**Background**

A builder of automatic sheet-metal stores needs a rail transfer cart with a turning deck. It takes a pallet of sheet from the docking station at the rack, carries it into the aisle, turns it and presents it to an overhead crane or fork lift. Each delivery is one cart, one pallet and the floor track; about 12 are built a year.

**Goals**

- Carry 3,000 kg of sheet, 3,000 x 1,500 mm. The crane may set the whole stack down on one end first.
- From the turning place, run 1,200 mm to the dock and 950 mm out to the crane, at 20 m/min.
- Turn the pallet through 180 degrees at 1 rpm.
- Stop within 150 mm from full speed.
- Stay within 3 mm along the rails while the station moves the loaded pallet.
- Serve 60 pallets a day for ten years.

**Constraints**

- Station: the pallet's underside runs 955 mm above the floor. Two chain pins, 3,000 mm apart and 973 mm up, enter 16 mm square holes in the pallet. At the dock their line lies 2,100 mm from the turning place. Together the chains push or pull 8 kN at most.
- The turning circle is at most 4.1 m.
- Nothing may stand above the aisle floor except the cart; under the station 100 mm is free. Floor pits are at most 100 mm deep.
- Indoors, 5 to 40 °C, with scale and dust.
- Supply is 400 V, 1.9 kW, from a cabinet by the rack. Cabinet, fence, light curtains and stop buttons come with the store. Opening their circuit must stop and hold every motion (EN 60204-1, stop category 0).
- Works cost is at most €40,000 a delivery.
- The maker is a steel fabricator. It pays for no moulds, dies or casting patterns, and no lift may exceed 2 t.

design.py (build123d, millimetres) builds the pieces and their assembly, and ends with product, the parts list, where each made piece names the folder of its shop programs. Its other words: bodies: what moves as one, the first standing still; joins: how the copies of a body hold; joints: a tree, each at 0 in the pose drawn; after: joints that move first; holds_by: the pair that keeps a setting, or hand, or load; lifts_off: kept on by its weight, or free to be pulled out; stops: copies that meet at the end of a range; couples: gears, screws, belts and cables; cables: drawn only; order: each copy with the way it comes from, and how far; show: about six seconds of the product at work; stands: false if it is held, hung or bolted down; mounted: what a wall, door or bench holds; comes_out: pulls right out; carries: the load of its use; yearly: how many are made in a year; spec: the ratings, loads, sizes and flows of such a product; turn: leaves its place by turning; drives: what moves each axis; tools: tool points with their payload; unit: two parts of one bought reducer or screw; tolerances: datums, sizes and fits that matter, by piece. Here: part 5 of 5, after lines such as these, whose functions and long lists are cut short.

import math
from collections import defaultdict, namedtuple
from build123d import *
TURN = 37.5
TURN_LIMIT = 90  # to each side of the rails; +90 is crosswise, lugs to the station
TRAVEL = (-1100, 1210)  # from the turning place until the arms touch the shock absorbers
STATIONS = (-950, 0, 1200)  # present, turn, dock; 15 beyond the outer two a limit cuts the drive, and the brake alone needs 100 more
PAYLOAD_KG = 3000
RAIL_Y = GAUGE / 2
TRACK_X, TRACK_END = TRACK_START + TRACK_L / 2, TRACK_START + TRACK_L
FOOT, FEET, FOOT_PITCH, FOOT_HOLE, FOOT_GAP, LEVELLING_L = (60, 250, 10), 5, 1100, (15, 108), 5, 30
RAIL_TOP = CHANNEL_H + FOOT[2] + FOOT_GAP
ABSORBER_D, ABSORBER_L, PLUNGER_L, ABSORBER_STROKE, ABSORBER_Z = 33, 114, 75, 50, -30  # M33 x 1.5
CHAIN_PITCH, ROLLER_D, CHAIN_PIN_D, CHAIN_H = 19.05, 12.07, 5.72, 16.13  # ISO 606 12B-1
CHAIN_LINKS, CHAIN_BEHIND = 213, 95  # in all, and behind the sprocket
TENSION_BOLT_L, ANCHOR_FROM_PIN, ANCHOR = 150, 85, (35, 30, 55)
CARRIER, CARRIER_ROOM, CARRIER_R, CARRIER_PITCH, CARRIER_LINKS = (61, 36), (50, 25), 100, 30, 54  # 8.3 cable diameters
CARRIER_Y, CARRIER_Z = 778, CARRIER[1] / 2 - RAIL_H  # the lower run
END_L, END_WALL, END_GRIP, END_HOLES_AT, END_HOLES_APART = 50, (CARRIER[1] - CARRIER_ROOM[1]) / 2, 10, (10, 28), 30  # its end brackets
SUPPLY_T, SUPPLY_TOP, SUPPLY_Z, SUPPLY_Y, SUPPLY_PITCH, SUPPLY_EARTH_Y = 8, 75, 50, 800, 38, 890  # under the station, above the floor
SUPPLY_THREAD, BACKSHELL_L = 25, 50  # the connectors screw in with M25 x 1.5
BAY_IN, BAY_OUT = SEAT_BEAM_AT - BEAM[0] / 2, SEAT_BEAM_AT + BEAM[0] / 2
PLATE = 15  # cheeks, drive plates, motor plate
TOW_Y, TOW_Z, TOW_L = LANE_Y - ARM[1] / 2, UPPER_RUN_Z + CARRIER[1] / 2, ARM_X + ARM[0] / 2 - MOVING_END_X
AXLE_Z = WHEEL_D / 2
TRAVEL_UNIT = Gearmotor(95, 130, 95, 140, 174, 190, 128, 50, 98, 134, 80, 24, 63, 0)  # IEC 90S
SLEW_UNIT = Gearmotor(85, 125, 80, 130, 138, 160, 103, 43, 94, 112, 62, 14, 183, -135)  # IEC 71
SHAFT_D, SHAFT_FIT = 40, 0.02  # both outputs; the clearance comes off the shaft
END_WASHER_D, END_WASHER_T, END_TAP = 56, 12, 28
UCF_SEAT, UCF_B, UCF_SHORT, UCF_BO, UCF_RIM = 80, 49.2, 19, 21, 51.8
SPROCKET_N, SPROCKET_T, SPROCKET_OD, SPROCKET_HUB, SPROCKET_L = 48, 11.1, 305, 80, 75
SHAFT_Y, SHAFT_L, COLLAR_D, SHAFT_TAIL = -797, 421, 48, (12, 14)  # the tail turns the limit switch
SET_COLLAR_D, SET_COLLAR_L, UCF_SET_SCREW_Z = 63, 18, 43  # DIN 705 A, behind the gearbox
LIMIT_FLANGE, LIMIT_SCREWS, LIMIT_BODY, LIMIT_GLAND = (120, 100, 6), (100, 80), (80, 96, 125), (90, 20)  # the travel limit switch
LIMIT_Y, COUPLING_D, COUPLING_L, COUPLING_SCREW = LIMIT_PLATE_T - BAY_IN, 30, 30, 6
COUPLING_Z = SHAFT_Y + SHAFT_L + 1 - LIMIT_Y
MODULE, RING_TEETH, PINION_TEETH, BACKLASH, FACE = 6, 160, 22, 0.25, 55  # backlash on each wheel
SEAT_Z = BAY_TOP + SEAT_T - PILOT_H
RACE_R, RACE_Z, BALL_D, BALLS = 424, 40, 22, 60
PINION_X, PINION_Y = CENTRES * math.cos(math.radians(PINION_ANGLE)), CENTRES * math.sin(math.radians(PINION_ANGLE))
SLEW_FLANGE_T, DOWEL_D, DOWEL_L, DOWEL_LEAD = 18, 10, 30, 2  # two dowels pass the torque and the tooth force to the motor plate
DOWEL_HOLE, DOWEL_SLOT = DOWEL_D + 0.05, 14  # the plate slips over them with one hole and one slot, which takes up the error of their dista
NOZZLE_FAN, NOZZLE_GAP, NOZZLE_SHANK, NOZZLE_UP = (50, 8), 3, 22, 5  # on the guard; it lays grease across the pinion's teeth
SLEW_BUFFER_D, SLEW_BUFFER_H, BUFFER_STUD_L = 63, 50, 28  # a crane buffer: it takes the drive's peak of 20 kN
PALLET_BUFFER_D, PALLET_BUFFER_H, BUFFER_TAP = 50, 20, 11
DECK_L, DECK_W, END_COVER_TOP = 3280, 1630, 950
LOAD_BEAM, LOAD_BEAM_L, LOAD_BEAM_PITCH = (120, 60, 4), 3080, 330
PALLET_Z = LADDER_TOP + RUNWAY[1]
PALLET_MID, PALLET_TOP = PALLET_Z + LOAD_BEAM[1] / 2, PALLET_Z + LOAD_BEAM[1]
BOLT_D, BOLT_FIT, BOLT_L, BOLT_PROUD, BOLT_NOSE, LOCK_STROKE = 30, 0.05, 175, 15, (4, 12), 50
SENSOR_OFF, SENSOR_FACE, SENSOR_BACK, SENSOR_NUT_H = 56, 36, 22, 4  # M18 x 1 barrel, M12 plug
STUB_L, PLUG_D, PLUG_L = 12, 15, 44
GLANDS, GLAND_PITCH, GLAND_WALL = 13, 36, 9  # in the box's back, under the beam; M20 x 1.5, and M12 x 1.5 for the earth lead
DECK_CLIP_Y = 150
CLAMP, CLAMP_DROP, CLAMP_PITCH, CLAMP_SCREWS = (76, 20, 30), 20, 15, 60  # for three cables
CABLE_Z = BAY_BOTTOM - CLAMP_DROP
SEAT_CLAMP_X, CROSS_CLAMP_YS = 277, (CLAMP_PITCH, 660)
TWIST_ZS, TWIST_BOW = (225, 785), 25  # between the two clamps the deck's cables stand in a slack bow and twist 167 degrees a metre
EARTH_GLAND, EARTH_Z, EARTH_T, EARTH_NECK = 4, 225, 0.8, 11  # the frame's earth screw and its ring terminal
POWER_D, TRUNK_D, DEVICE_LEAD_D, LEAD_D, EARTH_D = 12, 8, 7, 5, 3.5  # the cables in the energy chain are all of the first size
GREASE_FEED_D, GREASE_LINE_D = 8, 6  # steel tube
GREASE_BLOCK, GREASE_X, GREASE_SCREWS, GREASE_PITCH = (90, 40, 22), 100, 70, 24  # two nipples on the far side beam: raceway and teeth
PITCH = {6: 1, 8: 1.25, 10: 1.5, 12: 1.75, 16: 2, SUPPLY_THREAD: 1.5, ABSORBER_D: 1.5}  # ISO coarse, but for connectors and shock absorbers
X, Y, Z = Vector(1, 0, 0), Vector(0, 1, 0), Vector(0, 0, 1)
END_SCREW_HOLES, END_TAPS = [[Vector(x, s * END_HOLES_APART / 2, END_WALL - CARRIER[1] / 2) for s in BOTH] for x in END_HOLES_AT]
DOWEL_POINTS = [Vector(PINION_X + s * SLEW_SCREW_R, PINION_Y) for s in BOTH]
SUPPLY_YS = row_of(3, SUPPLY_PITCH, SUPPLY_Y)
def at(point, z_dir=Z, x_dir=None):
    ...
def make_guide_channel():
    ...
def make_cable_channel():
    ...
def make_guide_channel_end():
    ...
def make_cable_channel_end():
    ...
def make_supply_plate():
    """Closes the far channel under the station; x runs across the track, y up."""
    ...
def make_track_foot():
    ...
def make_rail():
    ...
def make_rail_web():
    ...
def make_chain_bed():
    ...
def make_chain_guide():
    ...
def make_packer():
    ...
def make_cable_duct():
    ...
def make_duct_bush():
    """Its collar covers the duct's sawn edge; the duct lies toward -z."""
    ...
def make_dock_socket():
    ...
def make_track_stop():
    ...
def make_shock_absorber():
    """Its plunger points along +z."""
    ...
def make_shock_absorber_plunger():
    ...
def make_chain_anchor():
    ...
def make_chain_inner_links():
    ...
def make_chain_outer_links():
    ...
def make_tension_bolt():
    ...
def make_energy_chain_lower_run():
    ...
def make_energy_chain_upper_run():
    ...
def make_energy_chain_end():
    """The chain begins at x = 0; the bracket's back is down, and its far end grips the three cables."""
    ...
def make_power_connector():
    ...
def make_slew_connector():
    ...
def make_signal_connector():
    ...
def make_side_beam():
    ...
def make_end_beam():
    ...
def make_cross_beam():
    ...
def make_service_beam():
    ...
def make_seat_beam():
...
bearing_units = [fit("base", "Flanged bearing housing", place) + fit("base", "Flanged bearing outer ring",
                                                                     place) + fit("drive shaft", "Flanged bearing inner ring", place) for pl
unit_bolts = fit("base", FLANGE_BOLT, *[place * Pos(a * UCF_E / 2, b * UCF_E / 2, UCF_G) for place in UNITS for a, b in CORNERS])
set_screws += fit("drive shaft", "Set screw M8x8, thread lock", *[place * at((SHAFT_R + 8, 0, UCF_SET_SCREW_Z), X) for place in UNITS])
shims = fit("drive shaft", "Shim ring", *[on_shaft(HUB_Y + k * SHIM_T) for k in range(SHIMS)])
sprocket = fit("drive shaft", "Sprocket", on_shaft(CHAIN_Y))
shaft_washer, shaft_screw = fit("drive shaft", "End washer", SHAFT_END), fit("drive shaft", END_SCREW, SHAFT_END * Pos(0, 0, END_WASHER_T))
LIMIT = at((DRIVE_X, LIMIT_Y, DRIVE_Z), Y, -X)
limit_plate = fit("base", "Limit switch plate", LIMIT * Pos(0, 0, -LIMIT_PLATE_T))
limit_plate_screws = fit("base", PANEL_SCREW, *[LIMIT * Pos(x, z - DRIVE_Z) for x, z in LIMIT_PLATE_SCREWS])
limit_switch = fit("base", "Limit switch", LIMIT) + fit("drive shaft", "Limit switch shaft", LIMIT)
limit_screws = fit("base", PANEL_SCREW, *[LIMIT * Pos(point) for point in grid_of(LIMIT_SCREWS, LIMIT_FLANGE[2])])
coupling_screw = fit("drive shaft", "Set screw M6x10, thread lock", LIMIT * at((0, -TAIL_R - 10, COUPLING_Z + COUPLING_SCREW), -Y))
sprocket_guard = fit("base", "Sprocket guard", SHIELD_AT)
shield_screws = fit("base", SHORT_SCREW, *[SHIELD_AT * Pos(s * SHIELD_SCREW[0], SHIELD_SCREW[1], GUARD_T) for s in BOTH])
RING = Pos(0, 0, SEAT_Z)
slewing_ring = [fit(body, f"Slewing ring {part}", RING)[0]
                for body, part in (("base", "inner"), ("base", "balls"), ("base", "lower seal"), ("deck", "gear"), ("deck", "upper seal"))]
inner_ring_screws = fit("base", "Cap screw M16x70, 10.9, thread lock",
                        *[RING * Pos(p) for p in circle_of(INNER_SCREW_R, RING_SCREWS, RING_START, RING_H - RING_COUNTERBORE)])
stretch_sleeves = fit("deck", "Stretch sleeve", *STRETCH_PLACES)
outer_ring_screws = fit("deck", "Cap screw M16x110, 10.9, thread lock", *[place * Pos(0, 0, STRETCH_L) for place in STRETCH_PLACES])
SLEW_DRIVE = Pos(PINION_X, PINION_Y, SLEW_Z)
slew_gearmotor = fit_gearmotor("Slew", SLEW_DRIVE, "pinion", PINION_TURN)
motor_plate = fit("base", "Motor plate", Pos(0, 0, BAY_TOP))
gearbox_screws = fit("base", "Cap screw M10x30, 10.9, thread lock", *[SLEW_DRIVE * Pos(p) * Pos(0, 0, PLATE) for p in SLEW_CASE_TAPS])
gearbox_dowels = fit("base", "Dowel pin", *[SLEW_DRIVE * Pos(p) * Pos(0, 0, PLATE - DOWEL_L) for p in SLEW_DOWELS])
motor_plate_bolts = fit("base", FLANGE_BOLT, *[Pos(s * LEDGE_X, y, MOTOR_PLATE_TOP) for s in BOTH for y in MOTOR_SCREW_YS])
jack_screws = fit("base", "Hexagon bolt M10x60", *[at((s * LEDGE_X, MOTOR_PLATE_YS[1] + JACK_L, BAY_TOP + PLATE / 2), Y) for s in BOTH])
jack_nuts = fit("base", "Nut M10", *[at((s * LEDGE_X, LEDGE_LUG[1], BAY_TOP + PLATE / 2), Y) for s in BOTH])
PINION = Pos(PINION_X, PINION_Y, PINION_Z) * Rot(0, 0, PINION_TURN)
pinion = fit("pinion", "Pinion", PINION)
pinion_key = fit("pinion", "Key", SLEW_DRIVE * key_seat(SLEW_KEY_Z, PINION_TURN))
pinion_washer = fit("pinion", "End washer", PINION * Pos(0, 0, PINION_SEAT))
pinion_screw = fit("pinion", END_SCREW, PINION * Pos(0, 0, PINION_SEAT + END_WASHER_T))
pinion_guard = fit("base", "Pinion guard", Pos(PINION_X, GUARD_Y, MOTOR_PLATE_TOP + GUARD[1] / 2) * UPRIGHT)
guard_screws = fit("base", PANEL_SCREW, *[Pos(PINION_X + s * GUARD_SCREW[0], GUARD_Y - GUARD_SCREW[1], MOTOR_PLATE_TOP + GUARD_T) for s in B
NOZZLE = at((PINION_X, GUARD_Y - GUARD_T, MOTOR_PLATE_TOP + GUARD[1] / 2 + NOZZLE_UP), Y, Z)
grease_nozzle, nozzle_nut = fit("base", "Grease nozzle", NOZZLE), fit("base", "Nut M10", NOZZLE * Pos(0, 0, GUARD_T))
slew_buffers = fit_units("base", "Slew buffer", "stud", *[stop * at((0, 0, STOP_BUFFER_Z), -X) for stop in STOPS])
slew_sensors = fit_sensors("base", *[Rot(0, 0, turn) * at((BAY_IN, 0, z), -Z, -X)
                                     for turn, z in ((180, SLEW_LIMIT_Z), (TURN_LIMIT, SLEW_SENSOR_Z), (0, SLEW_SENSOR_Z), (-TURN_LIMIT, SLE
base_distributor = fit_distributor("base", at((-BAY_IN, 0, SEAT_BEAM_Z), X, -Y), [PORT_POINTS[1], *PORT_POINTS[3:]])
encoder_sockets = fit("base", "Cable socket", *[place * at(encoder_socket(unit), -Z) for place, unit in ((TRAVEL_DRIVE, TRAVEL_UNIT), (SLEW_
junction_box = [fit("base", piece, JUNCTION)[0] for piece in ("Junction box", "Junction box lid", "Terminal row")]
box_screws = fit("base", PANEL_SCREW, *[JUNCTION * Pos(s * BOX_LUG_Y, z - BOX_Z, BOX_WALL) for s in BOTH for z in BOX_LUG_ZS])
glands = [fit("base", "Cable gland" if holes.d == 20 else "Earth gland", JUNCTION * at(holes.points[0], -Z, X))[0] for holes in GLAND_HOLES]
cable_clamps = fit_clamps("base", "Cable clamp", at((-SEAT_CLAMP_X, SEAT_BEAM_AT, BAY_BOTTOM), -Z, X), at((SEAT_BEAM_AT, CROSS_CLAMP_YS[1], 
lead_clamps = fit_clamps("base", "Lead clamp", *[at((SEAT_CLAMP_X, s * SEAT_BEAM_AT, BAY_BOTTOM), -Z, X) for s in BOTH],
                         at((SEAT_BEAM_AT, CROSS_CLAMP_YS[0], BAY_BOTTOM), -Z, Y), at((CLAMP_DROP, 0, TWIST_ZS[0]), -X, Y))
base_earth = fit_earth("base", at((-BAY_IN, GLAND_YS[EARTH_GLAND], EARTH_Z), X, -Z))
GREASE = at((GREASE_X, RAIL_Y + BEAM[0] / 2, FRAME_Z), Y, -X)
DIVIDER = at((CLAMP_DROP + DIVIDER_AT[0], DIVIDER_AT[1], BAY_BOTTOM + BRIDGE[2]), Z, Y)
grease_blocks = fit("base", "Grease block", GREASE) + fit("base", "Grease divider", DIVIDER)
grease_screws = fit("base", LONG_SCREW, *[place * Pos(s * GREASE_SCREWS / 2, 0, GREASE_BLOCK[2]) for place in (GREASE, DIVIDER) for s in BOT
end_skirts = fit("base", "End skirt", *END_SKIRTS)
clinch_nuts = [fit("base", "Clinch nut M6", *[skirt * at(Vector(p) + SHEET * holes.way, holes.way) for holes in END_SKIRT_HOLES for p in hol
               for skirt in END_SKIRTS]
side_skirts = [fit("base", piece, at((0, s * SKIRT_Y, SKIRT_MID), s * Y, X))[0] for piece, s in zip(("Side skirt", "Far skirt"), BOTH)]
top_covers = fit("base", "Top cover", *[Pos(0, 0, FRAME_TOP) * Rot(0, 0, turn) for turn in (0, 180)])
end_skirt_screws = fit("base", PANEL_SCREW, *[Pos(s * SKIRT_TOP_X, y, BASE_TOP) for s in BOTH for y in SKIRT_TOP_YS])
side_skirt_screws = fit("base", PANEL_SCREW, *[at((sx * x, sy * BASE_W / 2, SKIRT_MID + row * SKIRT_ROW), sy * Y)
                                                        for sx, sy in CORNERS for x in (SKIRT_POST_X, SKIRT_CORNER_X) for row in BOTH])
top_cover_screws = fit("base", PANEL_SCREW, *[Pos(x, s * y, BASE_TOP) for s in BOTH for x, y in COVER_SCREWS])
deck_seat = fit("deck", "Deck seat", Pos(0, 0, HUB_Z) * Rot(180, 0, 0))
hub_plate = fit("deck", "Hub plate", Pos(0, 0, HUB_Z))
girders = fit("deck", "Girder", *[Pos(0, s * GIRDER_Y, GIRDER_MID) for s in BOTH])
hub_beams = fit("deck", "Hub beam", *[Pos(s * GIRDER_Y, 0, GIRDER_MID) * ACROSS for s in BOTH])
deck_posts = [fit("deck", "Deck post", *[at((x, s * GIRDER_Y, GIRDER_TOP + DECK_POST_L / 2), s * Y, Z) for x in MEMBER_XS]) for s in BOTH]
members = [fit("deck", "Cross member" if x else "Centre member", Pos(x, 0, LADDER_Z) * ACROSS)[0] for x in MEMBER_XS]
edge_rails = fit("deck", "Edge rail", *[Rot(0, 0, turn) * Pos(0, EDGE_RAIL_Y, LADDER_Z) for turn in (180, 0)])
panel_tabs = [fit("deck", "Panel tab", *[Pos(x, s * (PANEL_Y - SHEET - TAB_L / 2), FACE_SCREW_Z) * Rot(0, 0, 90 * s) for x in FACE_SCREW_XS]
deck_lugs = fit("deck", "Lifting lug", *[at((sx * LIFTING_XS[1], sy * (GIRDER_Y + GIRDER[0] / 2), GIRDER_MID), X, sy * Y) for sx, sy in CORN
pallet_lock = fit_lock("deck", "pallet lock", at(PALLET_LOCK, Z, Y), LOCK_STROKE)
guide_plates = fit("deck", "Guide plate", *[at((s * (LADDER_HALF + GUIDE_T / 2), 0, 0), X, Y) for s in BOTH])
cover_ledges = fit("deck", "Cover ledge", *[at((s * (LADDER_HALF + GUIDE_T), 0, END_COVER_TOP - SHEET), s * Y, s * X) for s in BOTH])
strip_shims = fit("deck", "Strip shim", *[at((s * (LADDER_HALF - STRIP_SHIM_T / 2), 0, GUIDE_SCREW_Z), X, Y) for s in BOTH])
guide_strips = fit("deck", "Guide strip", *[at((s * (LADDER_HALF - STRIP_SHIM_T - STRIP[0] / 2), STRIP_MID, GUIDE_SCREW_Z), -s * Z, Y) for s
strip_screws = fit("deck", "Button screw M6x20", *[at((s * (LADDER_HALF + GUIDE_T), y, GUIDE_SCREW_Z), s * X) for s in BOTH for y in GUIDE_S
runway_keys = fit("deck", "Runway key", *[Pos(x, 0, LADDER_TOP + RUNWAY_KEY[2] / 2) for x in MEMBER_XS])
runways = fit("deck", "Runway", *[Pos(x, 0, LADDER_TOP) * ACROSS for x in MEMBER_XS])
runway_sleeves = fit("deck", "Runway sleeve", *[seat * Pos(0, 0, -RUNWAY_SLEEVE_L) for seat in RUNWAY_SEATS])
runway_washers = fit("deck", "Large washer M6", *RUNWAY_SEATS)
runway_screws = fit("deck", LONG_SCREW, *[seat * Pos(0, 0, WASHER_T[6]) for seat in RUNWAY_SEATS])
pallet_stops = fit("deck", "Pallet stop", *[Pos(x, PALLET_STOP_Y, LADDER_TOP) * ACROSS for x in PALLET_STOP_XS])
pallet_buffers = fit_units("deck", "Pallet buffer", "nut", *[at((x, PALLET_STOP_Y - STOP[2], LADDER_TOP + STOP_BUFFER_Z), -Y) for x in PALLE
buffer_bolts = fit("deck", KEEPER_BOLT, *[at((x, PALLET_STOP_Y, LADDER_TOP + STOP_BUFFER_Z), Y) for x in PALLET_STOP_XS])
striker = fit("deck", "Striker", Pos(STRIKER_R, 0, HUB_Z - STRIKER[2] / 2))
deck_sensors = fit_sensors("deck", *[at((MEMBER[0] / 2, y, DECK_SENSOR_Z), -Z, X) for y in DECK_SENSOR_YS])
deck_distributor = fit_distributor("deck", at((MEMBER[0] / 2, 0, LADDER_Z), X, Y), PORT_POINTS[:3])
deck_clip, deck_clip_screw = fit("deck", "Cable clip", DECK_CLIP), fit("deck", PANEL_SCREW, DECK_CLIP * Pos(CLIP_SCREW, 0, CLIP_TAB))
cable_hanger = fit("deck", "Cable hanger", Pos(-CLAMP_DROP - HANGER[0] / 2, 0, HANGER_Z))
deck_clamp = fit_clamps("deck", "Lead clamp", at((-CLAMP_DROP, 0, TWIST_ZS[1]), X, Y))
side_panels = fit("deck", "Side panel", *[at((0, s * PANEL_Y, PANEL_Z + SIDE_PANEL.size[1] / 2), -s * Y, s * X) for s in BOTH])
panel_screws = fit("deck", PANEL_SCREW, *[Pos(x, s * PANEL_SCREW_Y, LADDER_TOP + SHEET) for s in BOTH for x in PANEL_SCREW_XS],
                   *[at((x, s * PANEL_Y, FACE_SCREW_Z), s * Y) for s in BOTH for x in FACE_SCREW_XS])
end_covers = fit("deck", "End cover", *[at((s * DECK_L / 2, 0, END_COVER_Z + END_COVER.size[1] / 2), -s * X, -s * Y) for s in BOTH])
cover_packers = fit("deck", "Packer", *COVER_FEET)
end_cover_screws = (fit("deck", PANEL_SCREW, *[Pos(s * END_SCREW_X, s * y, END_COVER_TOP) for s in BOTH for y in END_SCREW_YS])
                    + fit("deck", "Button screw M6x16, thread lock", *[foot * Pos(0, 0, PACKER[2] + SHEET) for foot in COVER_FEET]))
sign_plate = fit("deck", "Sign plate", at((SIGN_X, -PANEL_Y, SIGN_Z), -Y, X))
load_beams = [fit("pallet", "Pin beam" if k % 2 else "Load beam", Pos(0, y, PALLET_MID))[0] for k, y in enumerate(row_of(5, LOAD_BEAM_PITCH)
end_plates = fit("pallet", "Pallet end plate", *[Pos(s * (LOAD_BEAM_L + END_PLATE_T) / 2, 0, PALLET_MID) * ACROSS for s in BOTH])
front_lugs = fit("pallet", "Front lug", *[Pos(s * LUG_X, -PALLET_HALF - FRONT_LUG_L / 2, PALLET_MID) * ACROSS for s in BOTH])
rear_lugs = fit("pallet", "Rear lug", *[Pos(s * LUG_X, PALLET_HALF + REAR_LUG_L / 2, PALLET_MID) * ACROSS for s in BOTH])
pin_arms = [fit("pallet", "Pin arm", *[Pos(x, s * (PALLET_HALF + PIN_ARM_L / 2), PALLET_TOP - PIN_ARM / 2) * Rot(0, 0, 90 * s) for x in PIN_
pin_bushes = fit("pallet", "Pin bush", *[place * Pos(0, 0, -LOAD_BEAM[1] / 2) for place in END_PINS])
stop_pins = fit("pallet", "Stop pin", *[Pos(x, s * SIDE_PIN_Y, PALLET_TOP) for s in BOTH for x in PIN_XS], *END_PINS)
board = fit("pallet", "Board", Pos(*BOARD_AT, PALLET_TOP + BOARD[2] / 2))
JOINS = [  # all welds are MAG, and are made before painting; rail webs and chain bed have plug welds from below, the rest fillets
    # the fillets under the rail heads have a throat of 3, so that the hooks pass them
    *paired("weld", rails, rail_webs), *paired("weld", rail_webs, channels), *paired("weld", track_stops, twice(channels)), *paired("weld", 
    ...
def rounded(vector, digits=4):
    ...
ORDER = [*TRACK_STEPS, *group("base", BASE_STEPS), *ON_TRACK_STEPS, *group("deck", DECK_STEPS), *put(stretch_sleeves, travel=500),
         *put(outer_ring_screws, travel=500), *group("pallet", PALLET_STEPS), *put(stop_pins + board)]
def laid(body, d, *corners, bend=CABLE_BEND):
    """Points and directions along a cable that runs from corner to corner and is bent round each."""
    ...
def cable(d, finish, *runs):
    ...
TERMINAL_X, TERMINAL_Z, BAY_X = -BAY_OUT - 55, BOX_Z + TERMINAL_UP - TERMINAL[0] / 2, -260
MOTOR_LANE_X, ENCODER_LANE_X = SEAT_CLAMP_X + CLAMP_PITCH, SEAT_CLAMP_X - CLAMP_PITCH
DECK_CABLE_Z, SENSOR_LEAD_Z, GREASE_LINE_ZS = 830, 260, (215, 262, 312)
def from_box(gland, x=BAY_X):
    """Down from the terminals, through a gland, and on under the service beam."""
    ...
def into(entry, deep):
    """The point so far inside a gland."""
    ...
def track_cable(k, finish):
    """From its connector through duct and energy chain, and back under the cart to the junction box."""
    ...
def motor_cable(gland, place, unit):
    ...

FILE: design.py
def encoder_cable(gland, place, unit):
    end, clear = [(place * Pos(encoder_socket(unit) - (PLUG_L + out) * Z)).position for out in (0, 40)]
    return cable(DEVICE_LEAD_D, "violet rubber",
                 laid("base", DEVICE_LEAD_D, *from_box(gland, ENCODER_LANE_X), (ENCODER_LANE_X, math.copysign(BAY_OUT - 15, end.Y), CABLE_Z), clear, end))


def deck_cable(gland, d, y, *corners):
    """Rises through the clamp on the bridge, twists as the deck turns, and goes on from the clamp on the hanger."""
    low, high = TWIST_ZS[0] + CLAMP[1], TWIST_ZS[1] - CLAMP[1]
    bow = [["base", rounded((FLOOR * Pos(-TWIST_BOW, y, (low + high) / 2)).position), rounded(Z)]]
    return cable(d, "black rubber", laid("base", d, *from_box(gland, BAY_X / 2), (-60, y, CABLE_Z), (0, y, CABLE_Z), (0, y, low)), bow,
                 laid("deck", d, (0, y, high), (0, y, DECK_CABLE_Z), *corners))


def lead(body, *corners, d=LEAD_D):
    return cable(d, "black rubber", laid(body, d, *corners))


def grease_line(d, start, end, *corners):
    """From inside one fitting to inside another."""
    return cable(d, "zinc steel", laid("base", d, into(start, -2), *corners, into(end, -2)))


def level(place, z):
    return place.position.X, place.position.Y, z


def raceway_feed():
    """Under the side beam, between the track cables and the slewing motor's, and through the clamp under the seat beam."""
    start, end, (low, high, _) = GREASE * BLOCK_OUTLETS[0], DIVIDER * DIVIDER_INLET, GREASE_LINE_ZS
    lane = ((CARRIER_Y - 60, low), (BAY_OUT + 90, low), (BAY_OUT + 30, CABLE_Z), (BAY_IN - 30, CABLE_Z), (BAY_IN - 90, end.position.Z), tuple(end.position)[1:])
    return grease_line(GREASE_FEED_D, start, end, level(start, high), (GREASE_X, TOW_Y, high), *[(SEAT_CLAMP_X, y, z) for y, z in lane])


def teeth_line():
    start, high = GREASE * BLOCK_OUTLETS[1], GREASE_LINE_ZS[1]
    return grease_line(GREASE_LINE_D, start, NOZZLE, level(start, high), (start.position.X, TOW_Y, high), into(NOZZLE, -80))


def raceway_line(outlet, elbow):
    start, end, high = DIVIDER * outlet, RING * elbow * at((0, 0, -6), -Z), GREASE_LINE_ZS[2]
    return grease_line(GREASE_LINE_D, start, end, level(start, high), level(end, high))


base_trunk, deck_trunk, limit_entry = base_distributor.trunk_end, deck_distributor.trunk_end, LIMIT * at(LIMIT_ENTRY, X)
slew_limit_end, lock_entry = slew_sensors.lead_ends[0], into(pallet_lock.lead_end, -50)
shell = Vector(TRACK_END - 30, SUPPLY_YS[1], SUPPLY_Z + 9)
CABLES = [
    track_cable(0, "orange rubber"), track_cable(1, "orange rubber"), track_cable(2, "black rubber"),
    motor_cable(2, TRAVEL_DRIVE, TRAVEL_UNIT), motor_cable(8, SLEW_DRIVE, SLEW_UNIT), encoder_cable(1, TRAVEL_DRIVE, TRAVEL_UNIT),
    encoder_cable(9, SLEW_DRIVE, SLEW_UNIT),
    cable(EARTH_D, "#8fbf26 plastic", laid("base", EARTH_D, *from_box(EARTH_GLAND, base_earth.lead_end.X), base_earth.lead_end)),
    cable(EARTH_D, "#8fbf26 plastic", laid("track", EARTH_D, shell, shell + 18 * Z, shell + (0, 58, 18), track_earth.lead_end - 21 * Y, track_earth.lead_end)),
    lead("base", *from_box(0, -BAY_IN), into(limit_entry, -50), into(limit_entry, LIMIT_GLAND[1] - 2), d=TRUNK_D),
    lead("base", *from_box(3), base_trunk + (BAY_X - base_trunk.X, -40, 0), base_trunk - 40 * Y, base_trunk, d=TRUNK_D),
    lead("base", *from_box(7, BAY_IN - 200), (BAY_IN - 50, 0, CABLE_Z), (into(dock_lock.lead_end, -40).X, 0, CABLE_Z), into(dock_lock.lead_end, -40),
         into(dock_lock.lead_end, 10), d=DEVICE_LEAD_D),
    deck_cable(5, DEVICE_LEAD_D, -CLAMP_PITCH, (0, lock_entry.Y, DECK_CABLE_Z), (0, lock_entry.Y, lock_entry.Z), lock_entry, into(pallet_lock.lead_end, 10)),
    deck_cable(6, TRUNK_D, 0, (deck_trunk.X, deck_trunk.Y + DECK_CLIP_Y, DECK_CABLE_Z), deck_trunk + DECK_CLIP_Y * Y, deck_trunk),
    lead("base", slew_limit_end, slew_limit_end - 35 * Z, base_distributor.lead_ends[0] + (50, 0, 45), base_distributor.lead_ends[0] + 50 * X,
         base_distributor.lead_ends[0]),
    *[lead("base", start, (start.X, start.Y, SENSOR_LEAD_Z), (start.X / 2, start.Y / 2 or 60, SENSOR_LEAD_Z), end + 110 * X, end)
      for start, end in zip(slew_sensors.lead_ends[1:], base_distributor.lead_ends[1:])],
    *[lead("deck", start, start - 40 * Z, (end.X + 40 + 10 * k, end.Y, start.Z - 40), end + (40 + 10 * k) * X, end)
      for k, (start, end) in enumerate(zip(deck_sensors.lead_ends, deck_distributor.lead_ends))],
    raceway_feed(), teeth_line(), *[raceway_line(outlet, GREASE_ELBOWS[k]) for outlet, k in zip(DIVIDER_OUTLETS, (3, 2, 0, 1))],
]


def copies(piece, shape):
    return [PLACES[name] * shape for name in copies_of(piece)]


if __name__ == "__main__":
    assembly = Compound(children=[
        *copies("Guide channel", make_guide_channel()),  # Guide channel
        *copies("Cable channel", make_cable_channel()),  # Cable channel
        *copies("Guide channel end", make_guide_channel_end()),  # Guide channel end
        *copies("Cable channel end", make_cable_channel_end()),  # Cable channel end
        *copies("Supply plate", make_supply_plate()),  # Supply plate
        *copies("Track foot", make_track_foot()),  # Track foot
        *copies("Rail", make_rail()),  # Rail
        *copies("Rail web", make_rail_web()),  # Rail web
        *copies("Chain bed", make_chain_bed()),  # Chain bed
        *copies("Chain guide", make_chain_guide()),  # Chain guide
        *copies("Packer", make_packer()),  # Packer
        *copies("Cable duct", make_cable_duct()),  # Cable duct
        *copies("Dock socket", make_dock_socket()),  # Dock socket
        *copies("Track stop", make_track_stop()),  # Track stop
        *copies("Shock absorber", make_shock_absorber()),  # Shock absorber
        *copies("Shock absorber plunger", make_shock_absorber_plunger()),  # Shock absorber plunger
        *copies("Chain anchor", make_chain_anchor()),  # Chain anchor
        *copies("Chain inner links", make_chain_inner_links()),  # Chain inner links
        *copies("Chain outer links", make_chain_outer_links()),  # Chain outer links
        *copies("Tension bolt", make_tension_bolt()),  # Tension bolt
        *copies("Duct bush", make_duct_bush()),  # Duct bush
        *copies("Energy chain end", make_energy_chain_end()),  # Energy chain end
        *copies("Energy chain lower run", make_energy_chain_lower_run()),  # Energy chain lower run
        *copies("Energy chain upper run", make_energy_chain_upper_run()),  # Energy chain upper run
        *copies("Power connector", make_power_connector()),  # Power connector
        *copies("Slew connector", make_slew_connector()),  # Slew connector
        *copies("Signal connector", make_signal_connector()),  # Signal connector
        *copies("Earth terminal", make_earth_terminal()),  # Earth terminal
        *copies("Earth terminal sleeve", make_earth_terminal_sleeve()),  # Earth terminal sleeve
        *copies("Side beam", make_side_beam()),  # Side beam
        *copies("End beam", make_end_beam()),  # End beam
        *copies("Service beam", make_service_beam()),  # Service beam
        *copies("Cross beam", make_cross_beam()),  # Cross beam
        *copies("Seat beam", make_seat_beam()),  # Seat beam
        *copies("Inner cheek", make_inner_cheek()),  # Inner cheek
        *copies("Outer cheek", make_outer_cheek()),  # Outer cheek
        *copies("Drive plate", make_drive_plate()),  # Drive plate
        *copies("Motor ledge", make_motor_ledge()),  # Motor ledge
        *copies("Base seat", make_base_seat()),  # Base seat
        *copies("Skirt post", make_skirt_post()),  # Skirt post
        *copies("Buffer arm", make_buffer_arm()),  # Buffer arm
        *copies("Tow post", make_tow_post()),  # Tow post
        *copies("Rail hook", make_rail_hook()),  # Rail hook
        *copies("Hook pin", make_hook_pin()),  # Hook pin
        *copies("Lifting lug", make_lifting_lug()),  # Lifting lug
        *copies("Sensor post", make_sensor_post()),  # Sensor post
        *copies("Cable bridge", make_cable_bridge()),  # Cable bridge
        *copies("Cover post", make_cover_post()),  # Cover post
        *copies("Slew stop", make_slew_stop()),  # Slew stop
        *copies("Scraper", make_scraper()),  # Scraper
        *copies("Scraper clamp", make_scraper_clamp()),  # Scraper clamp
        *copies("Tow arm", make_tow_arm()),  # Tow arm
        *copies("Flanged wheel", make_flanged_wheel()),  # Flanged wheel
        *copies("Wheel bearing outer ring", make_wheel_bearing_outer_ring()),  # Wheel bearing outer ring
        *copies("Wheel bearing inner ring", make_wheel_bearing_inner_ring()),  # Wheel bearing inner ring
        *copies("Wheel sleeve", make_wheel_sleeve()),  # Wheel sleeve
        *copies("Inner spacer", make_inner_spacer()),  # Inner spacer
        *copies("Outer spacer", make_outer_spacer()),  # Outer spacer
        *copies("Wheel cover", make_wheel_cover()),  # Wheel cover
        *copies("Axle", make_axle()),  # Axle
        *copies("Keeper", make_keeper()),  # Keeper
        *copies("Plain wheel", make_plain_wheel()),  # Plain wheel
        *copies("Travel gearbox case", make_travel_gearbox_case()),  # Travel gearbox case
        *copies("Travel motor stator", make_travel_motor_stator()),  # Travel motor stator
        *copies("Travel brake", make_travel_brake()),  # Travel brake
        *copies("Travel fan cowl", make_travel_fan_cowl()),  # Travel fan cowl
        *copies("Travel encoder", make_travel_encoder()),  # Travel encoder
        *copies("Travel gearbox output", make_travel_gearbox_output()),  # Travel gearbox output
        *copies("Travel motor rotor", make_travel_motor_rotor()),  # Travel motor rotor
        *copies("Torque arm", make_torque_arm()),  # Torque arm
        *copies("Torque bush", make_torque_bush()),  # Torque bush
        *copies("Torque bush rubber", make_torque_bush_rubber()),  # Torque bush rubber
        *copies("Torque bush sleeve", make_torque_bush_sleeve()),  # Torque bush sleeve
        *copies("Drive shaft", make_drive_shaft()),  # Drive shaft
        *copies("Key", make_key()),  # Key
        *copies("Set collar", make_set_collar()),  # Set collar
        *copies("Shim ring", make_shim_ring()),  # Shim ring
        *copies("Limit switch plate", make_limit_switch_plate()),  # Limit switch plate
        *copies("Limit switch", make_limit_switch()),  # Limit switch
        *copies("Limit switch shaft", make_limit_switch_shaft()),  # Limit switch shaft
        *copies("Flanged bearing housing", make_flanged_bearing_housing()),  # Flanged bearing housing
        *copies("Flanged bearing outer ring", make_flanged_bearing_outer_ring()),  # Flanged bearing outer ring
        *copies("Flanged bearing inner ring", make_flanged_bearing_inner_ring()),  # Flanged bearing inner ring
        *copies("Sprocket", make_sprocket()),  # Sprocket
        *copies("End washer", make_end_washer()),  # End washer
        *copies("Sprocket guard", make_sprocket_guard()),  # Sprocket guard
        *copies("Slewing ring inner", make_slewing_ring_inner()),  # Slewing ring inner

        *copies("Slewing ring balls", make_slewing_ring_balls()),  # Slewing ring balls
        *copies("Slewing ring lower seal", make_slewing_ring_lower_seal()),  # Slewing ring lower seal
        *copies("Slewing ring gear", make_slewing_ring_gear()),  # Slewing ring gear
        *copies("Slewing ring upper seal", make_slewing_ring_upper_seal()),  # Slewing ring upper seal
        *copies("Slew gearbox case", make_slew_gearbox_case()),  # Slew gearbox case
        *copies("Slew motor stator", make_slew_motor_stator()),  # Slew motor stator
        *copies("Slew brake", make_slew_brake()),  # Slew brake
        *copies("Slew fan cowl", make_slew_fan_cowl()),  # Slew fan cowl
        *copies("Slew encoder", make_slew_encoder()),  # Slew encoder
        *copies("Slew gearbox output", make_slew_gearbox_output()),  # Slew gearbox output
        *copies("Slew motor rotor", make_slew_motor_rotor()),  # Slew motor rotor
        *copies("Motor plate", make_motor_plate()),  # Motor plate
        *copies("Dowel pin", make_dowel_pin()),  # Dowel pin
        *copies("Pinion", make_pinion()),  # Pinion
        *copies("Pinion guard", make_pinion_guard()),  # Pinion guard
        *copies("Slew buffer", make_slew_buffer()),  # Slew buffer
        *copies("Slew buffer stud", make_slew_buffer_stud()),  # Slew buffer stud
        *copies("Stretch sleeve", make_stretch_sleeve()),  # Stretch sleeve
        *copies("Dock lock plate", make_dock_lock_plate()),  # Dock lock plate
        *copies("Pallet lock plate", make_pallet_lock_plate()),  # Pallet lock plate
        *copies("Lock guide", make_lock_guide()),  # Lock guide
        *copies("Lock liner", make_lock_liner()),  # Lock liner
        *copies("Lock bolt", make_lock_bolt()),  # Lock bolt
        *copies("Spring pin", make_spring_pin()),  # Spring pin
        *copies("Eye spacer", make_eye_spacer()),  # Eye spacer
        *copies("Lock actuator", make_lock_actuator()),  # Lock actuator
        *copies("Lock actuator rod", make_lock_actuator_rod()),  # Lock actuator rod
        *copies("Sensor bracket", make_sensor_bracket()),  # Sensor bracket
        *copies("Proximity switch", make_proximity_switch()),  # Proximity switch
        *copies("Switch nut", make_switch_nut()),  # Switch nut
        *copies("Cable socket", make_cable_socket()),  # Cable socket
        *copies("Sensor distributor", make_sensor_distributor()),  # Sensor distributor
        *copies("Cable plug", make_cable_plug()),  # Cable plug
        *copies("Junction box", make_junction_box()),  # Junction box
        *copies("Junction box lid", make_junction_box_lid()),  # Junction box lid
        *copies("Terminal row", make_terminal_row()),  # Terminal row
        *copies("Cable gland", make_cable_gland()),  # Cable gland
        *copies("Earth gland", make_earth_gland()),  # Earth gland
        *copies("Cable clip", make_cable_clip()),  # Cable clip
        *copies("Cable clamp", make_cable_clamp()),  # Cable clamp
        *copies("Lead clamp", make_lead_clamp()),  # Lead clamp
        *copies("Grease block", make_grease_block()),  # Grease block
        *copies("Grease divider", make_grease_divider()),  # Grease divider
        *copies("Grease nozzle", make_grease_nozzle()),  # Grease nozzle
        *copies("End skirt", make_end_skirt()),  # End skirt
        *copies("Side skirt", make_side_skirt()),  # Side skirt
        *copies("Far skirt", make_far_skirt()),  # Far skirt
        *copies("Top cover", make_top_cover()),  # Top cover
        *copies("Deck seat", make_deck_seat()),  # Deck seat
        *copies("Hub plate", make_hub_plate()),  # Hub plate
        *copies("Girder", make_girder()),  # Girder
        *copies("Hub beam", make_hub_beam()),  # Hub beam
        *copies("Deck post", make_deck_post()),  # Deck post
        *copies("Cross member", make_cross_member()),  # Cross member
        *copies("Centre member", make_centre_member()),  # Centre member
        *copies("Edge rail", make_edge_rail()),  # Edge rail
        *copies("Panel tab", make_panel_tab()),  # Panel tab
        *copies("Cable hanger", make_cable_hanger()),  # Cable hanger
        *copies("Guide plate", make_guide_plate()),  # Guide plate
        *copies("Cover ledge", make_cover_ledge()),  # Cover ledge
        *copies("Guide strip", make_guide_strip()),  # Guide strip
        *copies("Strip shim", make_strip_shim()),  # Strip shim
        *copies("Runway", make_runway()),  # Runway
        *copies("Runway key", make_runway_key()),  # Runway key
        *copies("Runway sleeve", make_runway_sleeve()),  # Runway sleeve
        *copies("Pallet stop", make_pallet_stop()),  # Pallet stop
        *copies("Pallet buffer", make_pallet_buffer()),  # Pallet buffer
        *copies("Pallet buffer nut", make_pallet_buffer_nut()),  # Pallet buffer nut
        *copies("Striker", make_striker()),  # Striker
        *copies("Side panel", make_side_panel()),  # Side panel
        *copies("End cover", make_end_cover()),  # End cover
        *copies("Sign plate", make_sign_plate()),  # Sign plate
        *copies("Load beam", make_load_beam()),  # Load beam
        *copies("Pin beam", make_pin_beam()),  # Pin beam
        *copies("Pallet end plate", make_pallet_end_plate()),  # Pallet end plate
        *copies("Front lug", make_front_lug()),  # Front lug
        *copies("Rear lug", make_rear_lug()),  # Rear lug
        *copies("Pin arm", make_pin_arm()),  # Pin arm
        *copies("Pin bush", make_pin_bush()),  # Pin bush
        *copies("Stop pin", make_stop_pin()),  # Stop pin
        *copies("Board", make_board()),  # Board
        *copies(SHORT_SCREW, make_button_screw(10)),  # Button screw M6x10, thread lock
        *copies(PANEL_SCREW, make_button_screw(12)),  # Button screw M6x12, thread lock
        *copies("Button screw M6x16, thread lock", make_button_screw(16)),  # Button screw M6x16, thread lock
        *copies("Button screw M6x20", make_button_screw(20)),  # Button screw M6x20
        *copies("Cap screw M10x25, 10.9, thread lock", make_cap_screw(10, 25)),  # Cap screw M10x25, 10.9, thread lock
        *copies("Cap screw M10x30, 10.9, thread lock", make_cap_screw(10, 30)),  # Cap screw M10x30, 10.9, thread lock
        *copies("Cap screw M6x40, thread lock", make_cap_screw(6, 40)),  # Cap screw M6x40, thread lock
        *copies("Cap screw M6x50, thread lock", make_cap_screw(6, 50)),  # Cap screw M6x50, thread lock
        *copies("Cap screw M12x65, thread lock", make_cap_screw(12, 65)),  # Cap screw M12x65, thread lock
        *copies("Cap screw M16x70, 10.9, thread lock", make_cap_screw(16, 70)),  # Cap screw M16x70, 10.9, thread lock
        *copies("Cap screw M16x110, 10.9, thread lock", make_cap_screw(16, 110)),  # Cap screw M16x110, 10.9, thread lock
        *copies(LONG_SCREW, make_cap_screw(6, 30)),  # Cap screw M6x30, thread lock
        *copies("Clinch nut M6", make_clinch_nut()),  # Clinch nut M6
        *copies(END_SCREW, make_countersunk_screw(12, 30)),  # Countersunk screw M12x30, thread lock
        *copies("Countersunk screw M6x10, thread lock", make_countersunk_screw(6, 10)),  # Countersunk screw M6x10, thread lock
        *copies("Countersunk screw M6x20, thread lock", make_countersunk_screw(6, 20)),  # Countersunk screw M6x20, thread lock
        *copies("Countersunk screw M8x20, thread lock", make_countersunk_screw(8, 20)),  # Countersunk screw M8x20, thread lock
        *copies(FLANGE_BOLT, make_hexagon_bolt(12, 30, 26.6)),  # Flange bolt M12x30, thread lock
        *copies(KEEPER_BOLT, make_hexagon_bolt(10, 20)),  # Hexagon bolt M10x20, thread lock
        *copies("Hexagon bolt M10x60", make_hexagon_bolt(10, 60)),  # Hexagon bolt M10x60
        *copies("Hexagon bolt M10x75, thread lock", make_hexagon_bolt(10, 75)),  # Hexagon bolt M10x75, thread lock
        *copies("Hexagon bolt M12x30", make_hexagon_bolt(12, LEVELLING_L)),  # Hexagon bolt M12x30
        *copies("Hexagon bolt M16x80", make_hexagon_bolt(16, 80)),  # Hexagon bolt M16x80
        *copies("Lock nut M16", make_lock_nut()),  # Lock nut M16
        *copies("Nut M10", make_nut()),  # Nut M10
        *copies("Set screw M6x10, thread lock", make_set_screw(6, 10)),  # Set screw M6x10, thread lock
        *copies("Set screw M8x8, thread lock", make_set_screw(8, 8)),  # Set screw M8x8, thread lock
        *copies("Set screw M10x12, thread lock", make_set_screw(10, 12)),  # Set screw M10x12, thread lock
        *copies("Washer M6", make_washer(6)),  # Washer M6
        *copies("Washer M12", make_washer(12)),  # Washer M12
        *copies("Large washer M6", make_large_washer(6)),  # Large washer M6
        *copies("Large washer M10", make_large_washer(10)),  # Large washer M10
    ])


# ================================================================ product
ORANGE, S235, S355 = "#e2660c paint", "mild steel S235", "structural steel S355"


def made(material, finish, *pieces):
    return {piece: {"folder": piece.lower().replace(" ", "_"), "material": material, "finish": finish} for piece in pieces}


def bought(name, parts):
    """The parts of one article: material, finish, grams and, if it has any, threads."""
    return {piece: {"bought": name, "material": material, "finish": finish, "grams": grams, **({"threads": threads} if threads else {})}
            for piece, (material, finish, grams, *threads) in parts.items()}


def thread(male, d, start, way, length, pitch=None):
    return {"male": male, "d": d, "pitch": pitch or PITCH[d], "from": rounded(Vector(start)), "to": rounded(Vector(start) + length * way)}


def gearmotor(axis, name, case, output, stator, rotor, brake, cowl, case_threads, output_threads):
    return bought(name, {f"{axis} gearbox case": ("cast iron", ORANGE, case, *case_threads),
                         f"{axis} gearbox output": ("steel", "steel", output, *output_threads),
                         f"{axis} motor stator": ("aluminium", ORANGE, stator), f"{axis} motor rotor": ("steel", "steel", rotor),
                         f"{axis} brake": ("steel", "blackened steel", brake),
                         f"{axis} fan cowl": ("steel", ORANGE, cowl),
                         f"{axis} encoder": ("aluminium", "aluminium", 300,
                                             thread(True, 12, encoder_socket(SLEW_UNIT if axis == "Slew" else TRAVEL_UNIT), -Z, STUB_L, 1))})


STANDARDS = {"Button screw": "ISO7380", "Cap screw": "ISO4762", "Countersunk screw": "ISO10642", "Hexagon bolt": "ISO4017", "Nut": "ISO4032",
             "Lock nut": "ISO7040", "Clinch nut": "CLINCH", "Set screw": "ISO4026", "Washer": "ISO7089"}
PIECES = {
    **made(S235, "#4a4b48 paint", "Guide channel", "Cable channel", "Guide channel end", "Cable channel end", "Supply plate", "Track foot", "Chain bed",
           "Chain guide", "Cable duct", "Track stop", "Chain anchor"),
    **made(S355, "#4a4b48 paint", "Rail web", "Dock socket"),
    **made(S355, "steel", "Rail"),
    **made(S355, ORANGE, "Side beam", "End beam", "Service beam", "Cross beam", "Seat beam", "Inner cheek", "Outer cheek", "Base seat", "Deck seat",
           "Hub plate", "Girder", "Hub beam", "Buffer arm", "Tow post", "Lifting lug", "Dock lock plate", "Pallet lock plate", "Pallet end plate"),
    **made(S235, ORANGE, "Drive plate", "Motor ledge", "Skirt post", "Cover post", "Sensor post", "Tow arm", "Torque arm", "Motor plate", "Slew stop",
           "Limit switch plate", "Pallet stop", "Striker", "Deck post", "Cross member", "Centre member", "Edge rail", "Panel tab", "Guide plate", "Cover ledge",
           "Load beam", "Pin beam", "Front lug", "Rear lug", "Pin arm", "Pin bush",
           "Cable bridge", "Cable hanger", "Runway key", "End skirt", "Side skirt", "Far skirt", "Top cover", "Side panel", "End cover"),
    **made(S355, "zinc steel", "Rail hook"),
    **made("steel DC01", ORANGE, "Pinion guard", "Sprocket guard"),
    **made("steel DC01", "zinc steel", "Sensor bracket", "Scraper clamp"),
    **made("galvanised steel DX51D", "zinc steel", "Strip shim"),
    **made("steel C45", "steel", "Flanged wheel", "Plain wheel", "Axle", "Drive shaft", "Lock bolt"),
    **made("case-hardening steel 16MnCr5", "steel", "Pinion"),
    **made(S235, "zinc steel", "Keeper", "Wheel cover", "End washer", "Eye spacer", "Runway sleeve", "Packer"),
    **made(S235, "blackened steel", "Wheel sleeve", "Inner spacer", "Outer spacer", "Lock guide"),
    **made("steel C45", "blackened steel", "Stop pin", "Stretch sleeve"),
    **made("HDPE", "black plastic", "Runway", "Guide strip"),
    **made("acetal (POM)", "yellow plastic", "Scraper"),
    **made("steel DC01", "white paint", "Sign plate"),
    # the load that lies on the pallet
    "Board": {"bought": "board 2100 x 1010 x 18", "material": "MDF", "finish": "#c8cbbd paint", "grams": 28000, "prop": True},
    **bought(f"roller chain 12B-1, {CHAIN_LINKS} links, with two M10 tension bolts",
             {"Chain inner links": ("steel", "blackened steel", 2700), "Chain outer links": ("steel", "blackened steel", 2000),
              "Tension bolt": ("steel", "zinc steel", 100, thread(True, 10, (30, 0, 0), X, TENSION_BOLT_L - 30))}),
    **bought(f"pin-gear sprocket for a straight chain 12B-1, {SPROCKET_N} teeth, hardened to 55 HRC, hub 80, bore 40, keyway 12",
             {"Sprocket": ("alloy steel 42CrMo4", "blackened steel", 7400)}),
    **bought("parallel key DIN6885 A 12 x 8 x 70, steel C45", {"Key": ("steel C45", "steel", 50)}),
    **bought("deep groove ball bearing 6212-2RS C3, 60 x 110 x 22",
             {"Wheel bearing inner ring": ("steel", "steel", 240), "Wheel bearing outer ring": ("steel", "steel", 550)}),
    **bought("four-bolt flange bearing, cast housing, ball insert 40, bolts 102 apart (208 size)",
             {"Flanged bearing housing": ("cast iron", "#2d5c8a paint", 1280), "Flanged bearing outer ring": ("steel", "steel", 341),
              "Flanged bearing inner ring": ("steel", "steel", 279, thread(False, 8, (UCF_RIM / 2, 0, UCF_SET_SCREW_Z), -X, (UCF_RIM - SHAFT_D) / 2))}),
    **bought("shim ring 40 x 50 x 1, steel, DIN 988", {"Shim ring": ("steel", "steel", 5.5)}),
    **bought("set collar DIN 705 A 40 x 63 x 18, tapped M10",
             {"Set collar": ("steel", "blackened steel", 255, thread(False, 10, (SET_COLLAR_D / 2, 0, SET_COLLAR_L / 2), -X, (SET_COLLAR_D - SHAFT_D) / 2))}),
    **bought("geared cam limit switch 4:1, five cams with positive-opening contacts 24 V 2 A, IP65, with an Oldham coupling for a shaft of 12",
             {"Limit switch": ("aluminium", "yellow paint", 1100),
              "Limit switch shaft": ("steel", "steel", 200,
                                     thread(False, 6, (0, -COUPLING_D / 2, COUPLING_Z + COUPLING_SCREW), Y, (COUPLING_D - SHAFT_TAIL[0]) / 2))}),
    **bought("electric linear actuator 24 V 1.5 A, 500 N, 18 mm/s, stroke 50, self-locking, with end switches and their signals",
             {"Lock actuator": ("aluminium", "aluminium", 670), "Lock actuator rod": ("stainless steel", "chrome", 220)}),
    **bought("wrapped composite bush 30 x 34 x 30", {"Lock liner": ("mild steel strip with sintered bronze and PTFE lining", "tin-plated steel", 45)}),
    **bought("slotted spring pin ISO 8752 6 x 30, heavy duty", {"Spring pin": ("spring steel", "blackened steel", 4.2)}),
    **bought("slotted spring pin ISO 8752 8 x 70, heavy duty", {"Hook pin": ("spring steel", "blackened steel", 16)}),
    **bought("hardened dowel pin 10 m6 x 30, steel, ISO 8734", {"Dowel pin": ("hardened steel, 60 HRC", "ground steel", 18.5)}),
    **bought("large washer ISO7093 M6, 18 x 1.6, zinc steel", {"Large washer M6": ("mild steel", "zinc steel", 2.8)}),
    **bought("large washer ISO7093 M10, 30 x 2.5, zinc steel", {"Large washer M10": ("mild steel", "zinc steel", 12.2)}),
    **bought("rubber-metal bush 16 x 40 x 42",
             {"Torque bush": ("steel", "zinc steel", 45), "Torque bush rubber": ("rubber NR", "black rubber", 14),
              "Torque bush sleeve": ("steel", "zinc steel", 90)}),
    **gearmotor("Travel", "helical-bevel gearbox 63:1, hollow shaft 40, with brake motor 400 V 1.1 kW 1420 rpm, brake 24 V 10 N m "
                "with lockable hand release, absolute encoder",
                17000, 4000, 9500, 3500, 2600, 500, [thread(False, 10, p, -Z, 17) for p in TRAVEL_CASE_TAPS], []),
    **gearmotor("Slew", "helical-bevel gearbox 183:1, flange and shaft 40, with brake motor 400 V 0.37 kW 1370 rpm, brake 24 V 5 N m "
                "with lockable hand release, absolute encoder",
                13000, 4000, 4800, 1600, 1400, 300, [thread(False, 10, p, -Z, SLEW_FLANGE_T) for p in SLEW_CASE_TAPS],
                [thread(False, 12, (0, 0, SLEW_SHAFT_END), -Z, END_TAP)]),
    **bought("four-point ball slewing ring bearing 750 x 972 x 80, outer gear module 6, 160 teeth, sealed, four grease ports with elbows",
             {"Slewing ring inner": ("alloy steel 42CrMo4", "steel", 59000), "Slewing ring balls": ("bearing steel 100Cr6", "steel", 2600),
              "Slewing ring gear": ("alloy steel 42CrMo4", "steel", 71000, *[thread(False, 16, p, -Z, 32) for p in OUTER_RING_TAPS]),
              "Slewing ring lower seal": ("rubber NBR", "black rubber", 70), "Slewing ring upper seal": ("rubber NBR", "black rubber", 70)}),
    **bought("rubber crane buffer 63 x 50, 200 J, 25 kN, one stud M10 x 28",
             {"Slew buffer": ("rubber NR", "black rubber", 170),
              "Slew buffer stud": ("steel", "zinc steel", 66, thread(True, 10, (0, 0, 0), -Z, BUFFER_STUD_L))}),
    **bought("rubber buffer 50 x 20, one tapped hole M10",
             {"Pallet buffer": ("rubber NR", "black rubber", 38),
              "Pallet buffer nut": ("steel", "zinc steel", 40, thread(False, 10, (0, 0, 0), Z, BUFFER_TAP))}),
    **bought("hydraulic shock absorber M33 x 1.5 for low speeds, stroke 50, 340 J, with its own end stop and a thread lock patch",
             {"Shock absorber": ("steel", "blackened steel", 540, thread(True, ABSORBER_D, (0, 0, 0), -Z, ABSORBER_L - 10)),
              "Shock absorber plunger": ("steel", "steel", 130)}),
    **bought(f"closed energy chain, 50 x 25 inside, radius 100, {CARRIER_LINKS} links of 30, with two end brackets and their strain reliefs",
             {"Energy chain lower run": ("PA6", "black plastic", 750), "Energy chain upper run": ("PA6", "black plastic", 750),
              "Energy chain end": ("aluminium", "aluminium", 130, *[thread(False, 6, point, -Z, END_WALL) for point in END_TAPS])}),
    **{piece: entry for kind, d, rating in (("Power", 23, "5 + PE pins, 630 V 20 A"), ("Slew", 17, "5 + PE pins, 630 V 9 A"), ("Signal", 27, "26 pins, 60 V 4 A"))
       for piece, entry in bought(f"circular panel connector M{d}, {rating}, keyed, screened, IP67, with cable clamp",
                                  {f"{kind} connector": ("brass", "nickel", 140, thread(True, SUPPLY_THREAD, (0, 0, 0), -Z, SUPPLY_T))}).items()},
    **bought("inductive proximity switch M18 x 1, 8 mm, fail-safe, 24 V PNP 15 mA, M12 plug",
             {"Proximity switch": ("brass", "nickel", 60, thread(True, 18, (0, 0, SENSOR_BACK), -Z, SENSOR_BACK + SENSOR_FACE - 1, 1),
                                   thread(True, 12, (0, 0, SENSOR_BACK), Z, STUB_L, 1))}),
    **bought("thin nut M18 x 1", {"Switch nut": ("brass", "nickel", 8, thread(False, 18, (0, 0, 0), Z, SENSOR_NUT_H, 1))}),
    **bought("M12 cable socket, straight, A-coded, 4 A", {"Cable socket": ("TPU", "black plastic", 14, thread(False, 12, (0, 0, 0), Z, STUB_L - 2, 1))}),
    **bought("M12 cable plug, straight, A-coded, 4 A", {"Cable plug": ("TPU", "black plastic", 14, thread(True, 12, (0, 0, 0), -Z, STUB_L - 3, 1))}),
    **bought("sensor distributor, six M12 ports, 24 V 2 A, IP67",
             {"Sensor distributor": ("PA6", "yellow plastic", 220, *[thread(False, 12, p, -Z, STUB_L - 2, 1) for p in PORT_POINTS])}),
    **bought("junction box 500 x 200 x 120, IP66, with 60 terminals 2.5 mm2 800 V 24 A",
             {"Junction box": ("aluminium", "light grey paint", 2300,
                               *[thread(False, holes.d, holes.points[0], Z, GLAND_WALL, 1.5) for holes in GLAND_HOLES]),
              "Junction box lid": ("aluminium", "light grey paint", 1000), "Terminal row": ("PA6", "grey plastic", 620)}),
    **bought("brass cable gland M20 x 1.5 with screen contact, for 7 to 13", {"Cable gland": ("brass", "nickel", 38, thread(True, 20, (0, 0, 0), -Z, GLAND_WALL, 1.5))}),
    **bought("cable gland M12 x 1.5, for 3 to 6.5", {"Earth gland": ("PA6", "grey plastic", 4, thread(True, 12, (0, 0, 0), -Z, GLAND_WALL, 1.5))}),
    **bought("open push-in end bush for tube 60 x 40 x 3", {"Duct bush": ("LDPE", "black plastic", 4.5)}),
    **bought("nylon cable clip 8, for M6", {"Cable clip": ("PA6", "black plastic", 2)}),
    **bought("cable clamp in two halves, three ways with gripping inserts for 12", {"Cable clamp": ("PA6", "black plastic", 40)}),
    **bought("cable clamp in two halves, three ways with gripping inserts for 7, 8 and 12", {"Lead clamp": ("PA6", "black plastic", 44)}),
    **bought("crimp ring terminal M6, blue, 1.5-2.5 mm2",
             {"Earth terminal": ("copper, tinned", "tin", 1.06), "Earth terminal sleeve": ("pvc", "blue plastic", 0.09)}),
    **bought("grease nipple block, two ways, DIN 71412, with fittings for tube 8 and 6", {"Grease block": ("aluminium", "aluminium", 220)}),
    **bought("progressive grease divider, four outlets, with fittings for tube 8 and 6", {"Grease divider": ("steel", "zinc steel", 650)}),
    **bought("flat grease nozzle for open gears, 50 wide, bulkhead thread M10, for tube 6",
             {"Grease nozzle": ("brass", "brass", 95, thread(True, 10, (0, 0, 0), Z, NOZZLE_SHANK))}),
    **bought("hex flange bolt M12 x 30, class 8.8, zinc plated, DIN 6921",
             {FLANGE_BOLT: ("steel", "zinc steel", 49.5, thread(True, 12, (0, 0, -3.5), -Z, 26.5))}),

    **{piece: {"bought": piece.replace(kind, standard).partition(",")[0], "finish": "zinc steel"} for kind, standard in STANDARDS.items()
       for piece in sorted({name.rpartition("-")[0] for name in PLACES}) if piece.startswith(kind)},
}


def hinge(body, place, way=Z):
    return {"name": body, "type": "hinge", "on": "base", "moves": body, "at": rounded((FLOOR * place).position), "axis": rounded(way)}


def lock_slide(name, on, lock, reach, **words):
    axes = Plane(PLACES[lock.guide[0]])
    return {"name": name, "type": "slide", "on": on, "moves": name, "at": rounded(axes.origin), "axis": rounded(axes.z_dir), "range": reach, **words}


def run_to(x):
    return {"move": {"travel": x, **{w.body: round(math.degrees(x / AXLE_Z), 1) for w in wheel_sets}}, "seconds": 1}


TURN_RANGE = [-TURN_LIMIT - TURN, TURN_LIMIT - TURN]
LOCKS = {"dock lock": (dock_lock, [0, LOCK_STROKE]), "pallet lock": (pallet_lock, [-LOCK_STROKE, 0])}

product = {
    "name": "Rail transfer cart with a turning deck",
    "yearly": 12,
    "pieces": PIECES,
    "bodies": dict(BODIES),
    "joins": JOINS,
    "joints": [
        {"name": "travel", "type": "slide", "on": "track", "moves": "base", "at": [0, -RAIL_Y, RAIL_TOP], "axis": [1, 0, 0], "range": list(TRAVEL)},
        {"name": "turn", "type": "hinge", "on": "base", "moves": "deck", "at": [0, 0, RAIL_TOP + SEAT_Z + RACE_Z], "axis": [0, 0, 1], "range": TURN_RANGE},
        *[hinge(w.body, place, Y) for w, place in zip(wheel_sets, WHEELS)],
        hinge("drive shaft", TRAVEL_DRIVE, Y), hinge("travel rotor", TRAVEL_DRIVE, X), hinge("pinion", PINION), hinge("slew rotor", SLEW_DRIVE, X),
        lock_slide("dock lock", "base", *LOCKS["dock lock"], after={"travel": STATIONS[2]}), lock_slide("pallet lock", "deck", *LOCKS["pallet lock"]),
        # the station's chains pull the pallet off by its long lugs, and push it back
        {"name": "pallet", "type": "slide", "on": "deck", "moves": "pallet", "at": [0, 0, RAIL_TOP + PALLET_Z], "axis": rounded(-Y.rotate(Axis.Z, TURN)),
         "range": [0, DECK_W], "after": {"pallet lock": -LOCK_STROKE}, "comes_out": True, "lifts_off": True, "holds_by": [pallet_lock.bolt[0], load_beams[2]]},
    ],
    "stops": [*[{"joint": "travel", "at": end, "between": [arms[k], absorbers[k][1]]} for k, end in enumerate(TRAVEL)],
              *[{"joint": name, "at": end, "between": lock.actuator[::-1]} for name, (lock, reach) in LOCKS.items() for end in reach],
              {"joint": "pallet", "at": 0, "between": [load_beams[-1], pallet_buffers[0][0]]}],
    "couples": [
        {"follows": "drive shaft", "drive": "travel", "ratio": 360 / SPROCKET_N / CHAIN_PITCH, "between": [sprocket[0], chain[0]]},
        {"follows": "travel rotor", "drive": "drive shaft", "ratio": TRAVEL_UNIT.ratio, "between": ["Travel motor rotor-1", "Travel gearbox output-1"],
         "unit": True},
        {"follows": "pinion", "drive": "turn", "ratio": -RING_TEETH / PINION_TEETH, "between": [pinion[0], "Slewing ring gear-1"]},
        {"follows": "slew rotor", "drive": "pinion", "ratio": SLEW_UNIT.ratio, "between": ["Slew motor rotor-1", "Slew gearbox output-1"], "unit": True},
    ],
    "drives": [{"joint": "travel", "by": ["Travel motor stator-1", "Travel motor rotor-1"], "rated": 3000, "peak": 6000, "speed": 333, "brake": True},
               {"joint": "turn", "by": ["Slew motor stator-1", "Slew motor rotor-1"], "rated": 3000, "peak": 6000, "speed": 6, "brake": True},
               *[{"joint": name, "by": lock.actuator, "rated": 500, "peak": 500, "speed": 18, "brake": True} for name, (lock, _) in LOCKS.items()]],
    "tools": [{"on": load_beams[2], "at": [0, 0, RAIL_TOP + PALLET_TOP], "payload_kg": PAYLOAD_KG}],
    "carries": [{"on": load_beams, "newtons": 9.81 * PAYLOAD_KG}],
    # Supply rails. The main switch, the fuses, the inverters, the safety relay and the 24 V unit stand in the cabinet by the rack, which is left out.
    # Their three cables plug into the supply plate at the track's end; each connector has a size of its own.
    #   400 V, 2.6 A (5.2 peak), travel inverter behind a 10 A breaker: first track cable (4 G 1.5 + 2 x 1, screened), junction box, motor cable, travel motor
    #   400 V, 1.1 A (2.2 peak), slewing inverter behind a 6 A breaker: second track cable (the same), junction box, motor cable, slewing motor
    #   24 V, 1.25 A and 0.85 A, brake relays behind 2 A fuses: the pair in each motor cable, travel brake and slewing brake
    #   24 V, 1.5 A each, the lock rail: two contacts of the safety relay in series, 2.5 A fuses, two reversing relays, third track cable (24 x 0.34 and a
    #     CAN pair), junction box, and one cable to each lock's actuator, which also brings back "in" and "out" (control supply, controller inputs)
    #   24 V, 0.5 A, control supply behind a 2 A fuse: third track cable, junction box, and from there
    #     two encoder cables to the encoders (CANopen, to the controller)
    #     a cable to the travel limit switch: its two end cams stay open from 15 beyond the outer stations (safety relay), three mark the stations (controller inputs)
    #     the base trunk to the base distributor, and four leads: the slewing limit switch (safety relay) and three position switches (controller inputs)
    #     the deck trunk through the ring's bore to the deck distributor, and three leads to the pallet switches (controller inputs); it and the pallet
    #       lock's cable are robot cables for 180 degrees of twist a metre
    #   Earth: the fourth core and the screen of each motor cable, the earth terminals of the junction box, and a lead of 2.5 mm2 to the frame's own earth screw;
    #     another lead runs from a power connector's earth to the track's own screw on the supply plate
    #   Each fan sits on its motor's shaft. The stop buttons, the light curtains at the fence and the limits open the safety relay, which takes the torque off
    #   both inverters, drops both brakes and cuts the lock rail, so all four drives stop; the self-locking actuators leave their bolts where they are.
    #   The cart moves only with the dock bolt in and the pallet bolt out, the station's chains only the other way round.
    #   The deck turns only at the turning place, and the cart goes on to the dock only with the deck crosswise.
    #   Retreat: a spring-return key switch on the cabinet bridges the two limits, never the stop buttons or the curtains. While it is held, the controller
    #   lets the tripped axis creep back toward its range only, as its encoder tells. Without power, each brake is freed by its lever behind a side skirt.
    "cables": CABLES,
    "order": ORDER,
    "show": [{"move": {"turn": TURN_RANGE[1]}, "seconds": 1}, run_to(STATIONS[2]),
             {"move": {"dock lock": LOCK_STROKE, "pallet lock": -LOCK_STROKE}, "seconds": 0.3}, {"move": {"pallet": LOAD_BEAM_PITCH}, "seconds": 0.5},
             {"move": {"pallet": 0}, "seconds": 0.5}, {"move": {"dock lock": 0, "pallet lock": 0}, "seconds": 0.3},
             run_to(STATIONS[1]), {"move": {"turn": -TURN}, "seconds": 1.2}, run_to(STATIONS[0])],
    # the motor plate is measured from its underside, its dowel hole and a flank of its slot
    "tolerances": {"Motor plate": {"general": "ISO 2768-mK",
                                   "datums": [[0, round(PINION_Y), 0], *[rounded(point + (0, DOWEL_HOLE / 2, PLATE / 2)) for point in DOWEL_POINTS]]}},
    "stands": False,
    "mounted": feet,
    "spec": {"grams": 2020000, "volts": 400, "watts": 1900},  # the mass is an estimate: cart 1450 kg, pallet 250, track 320
}
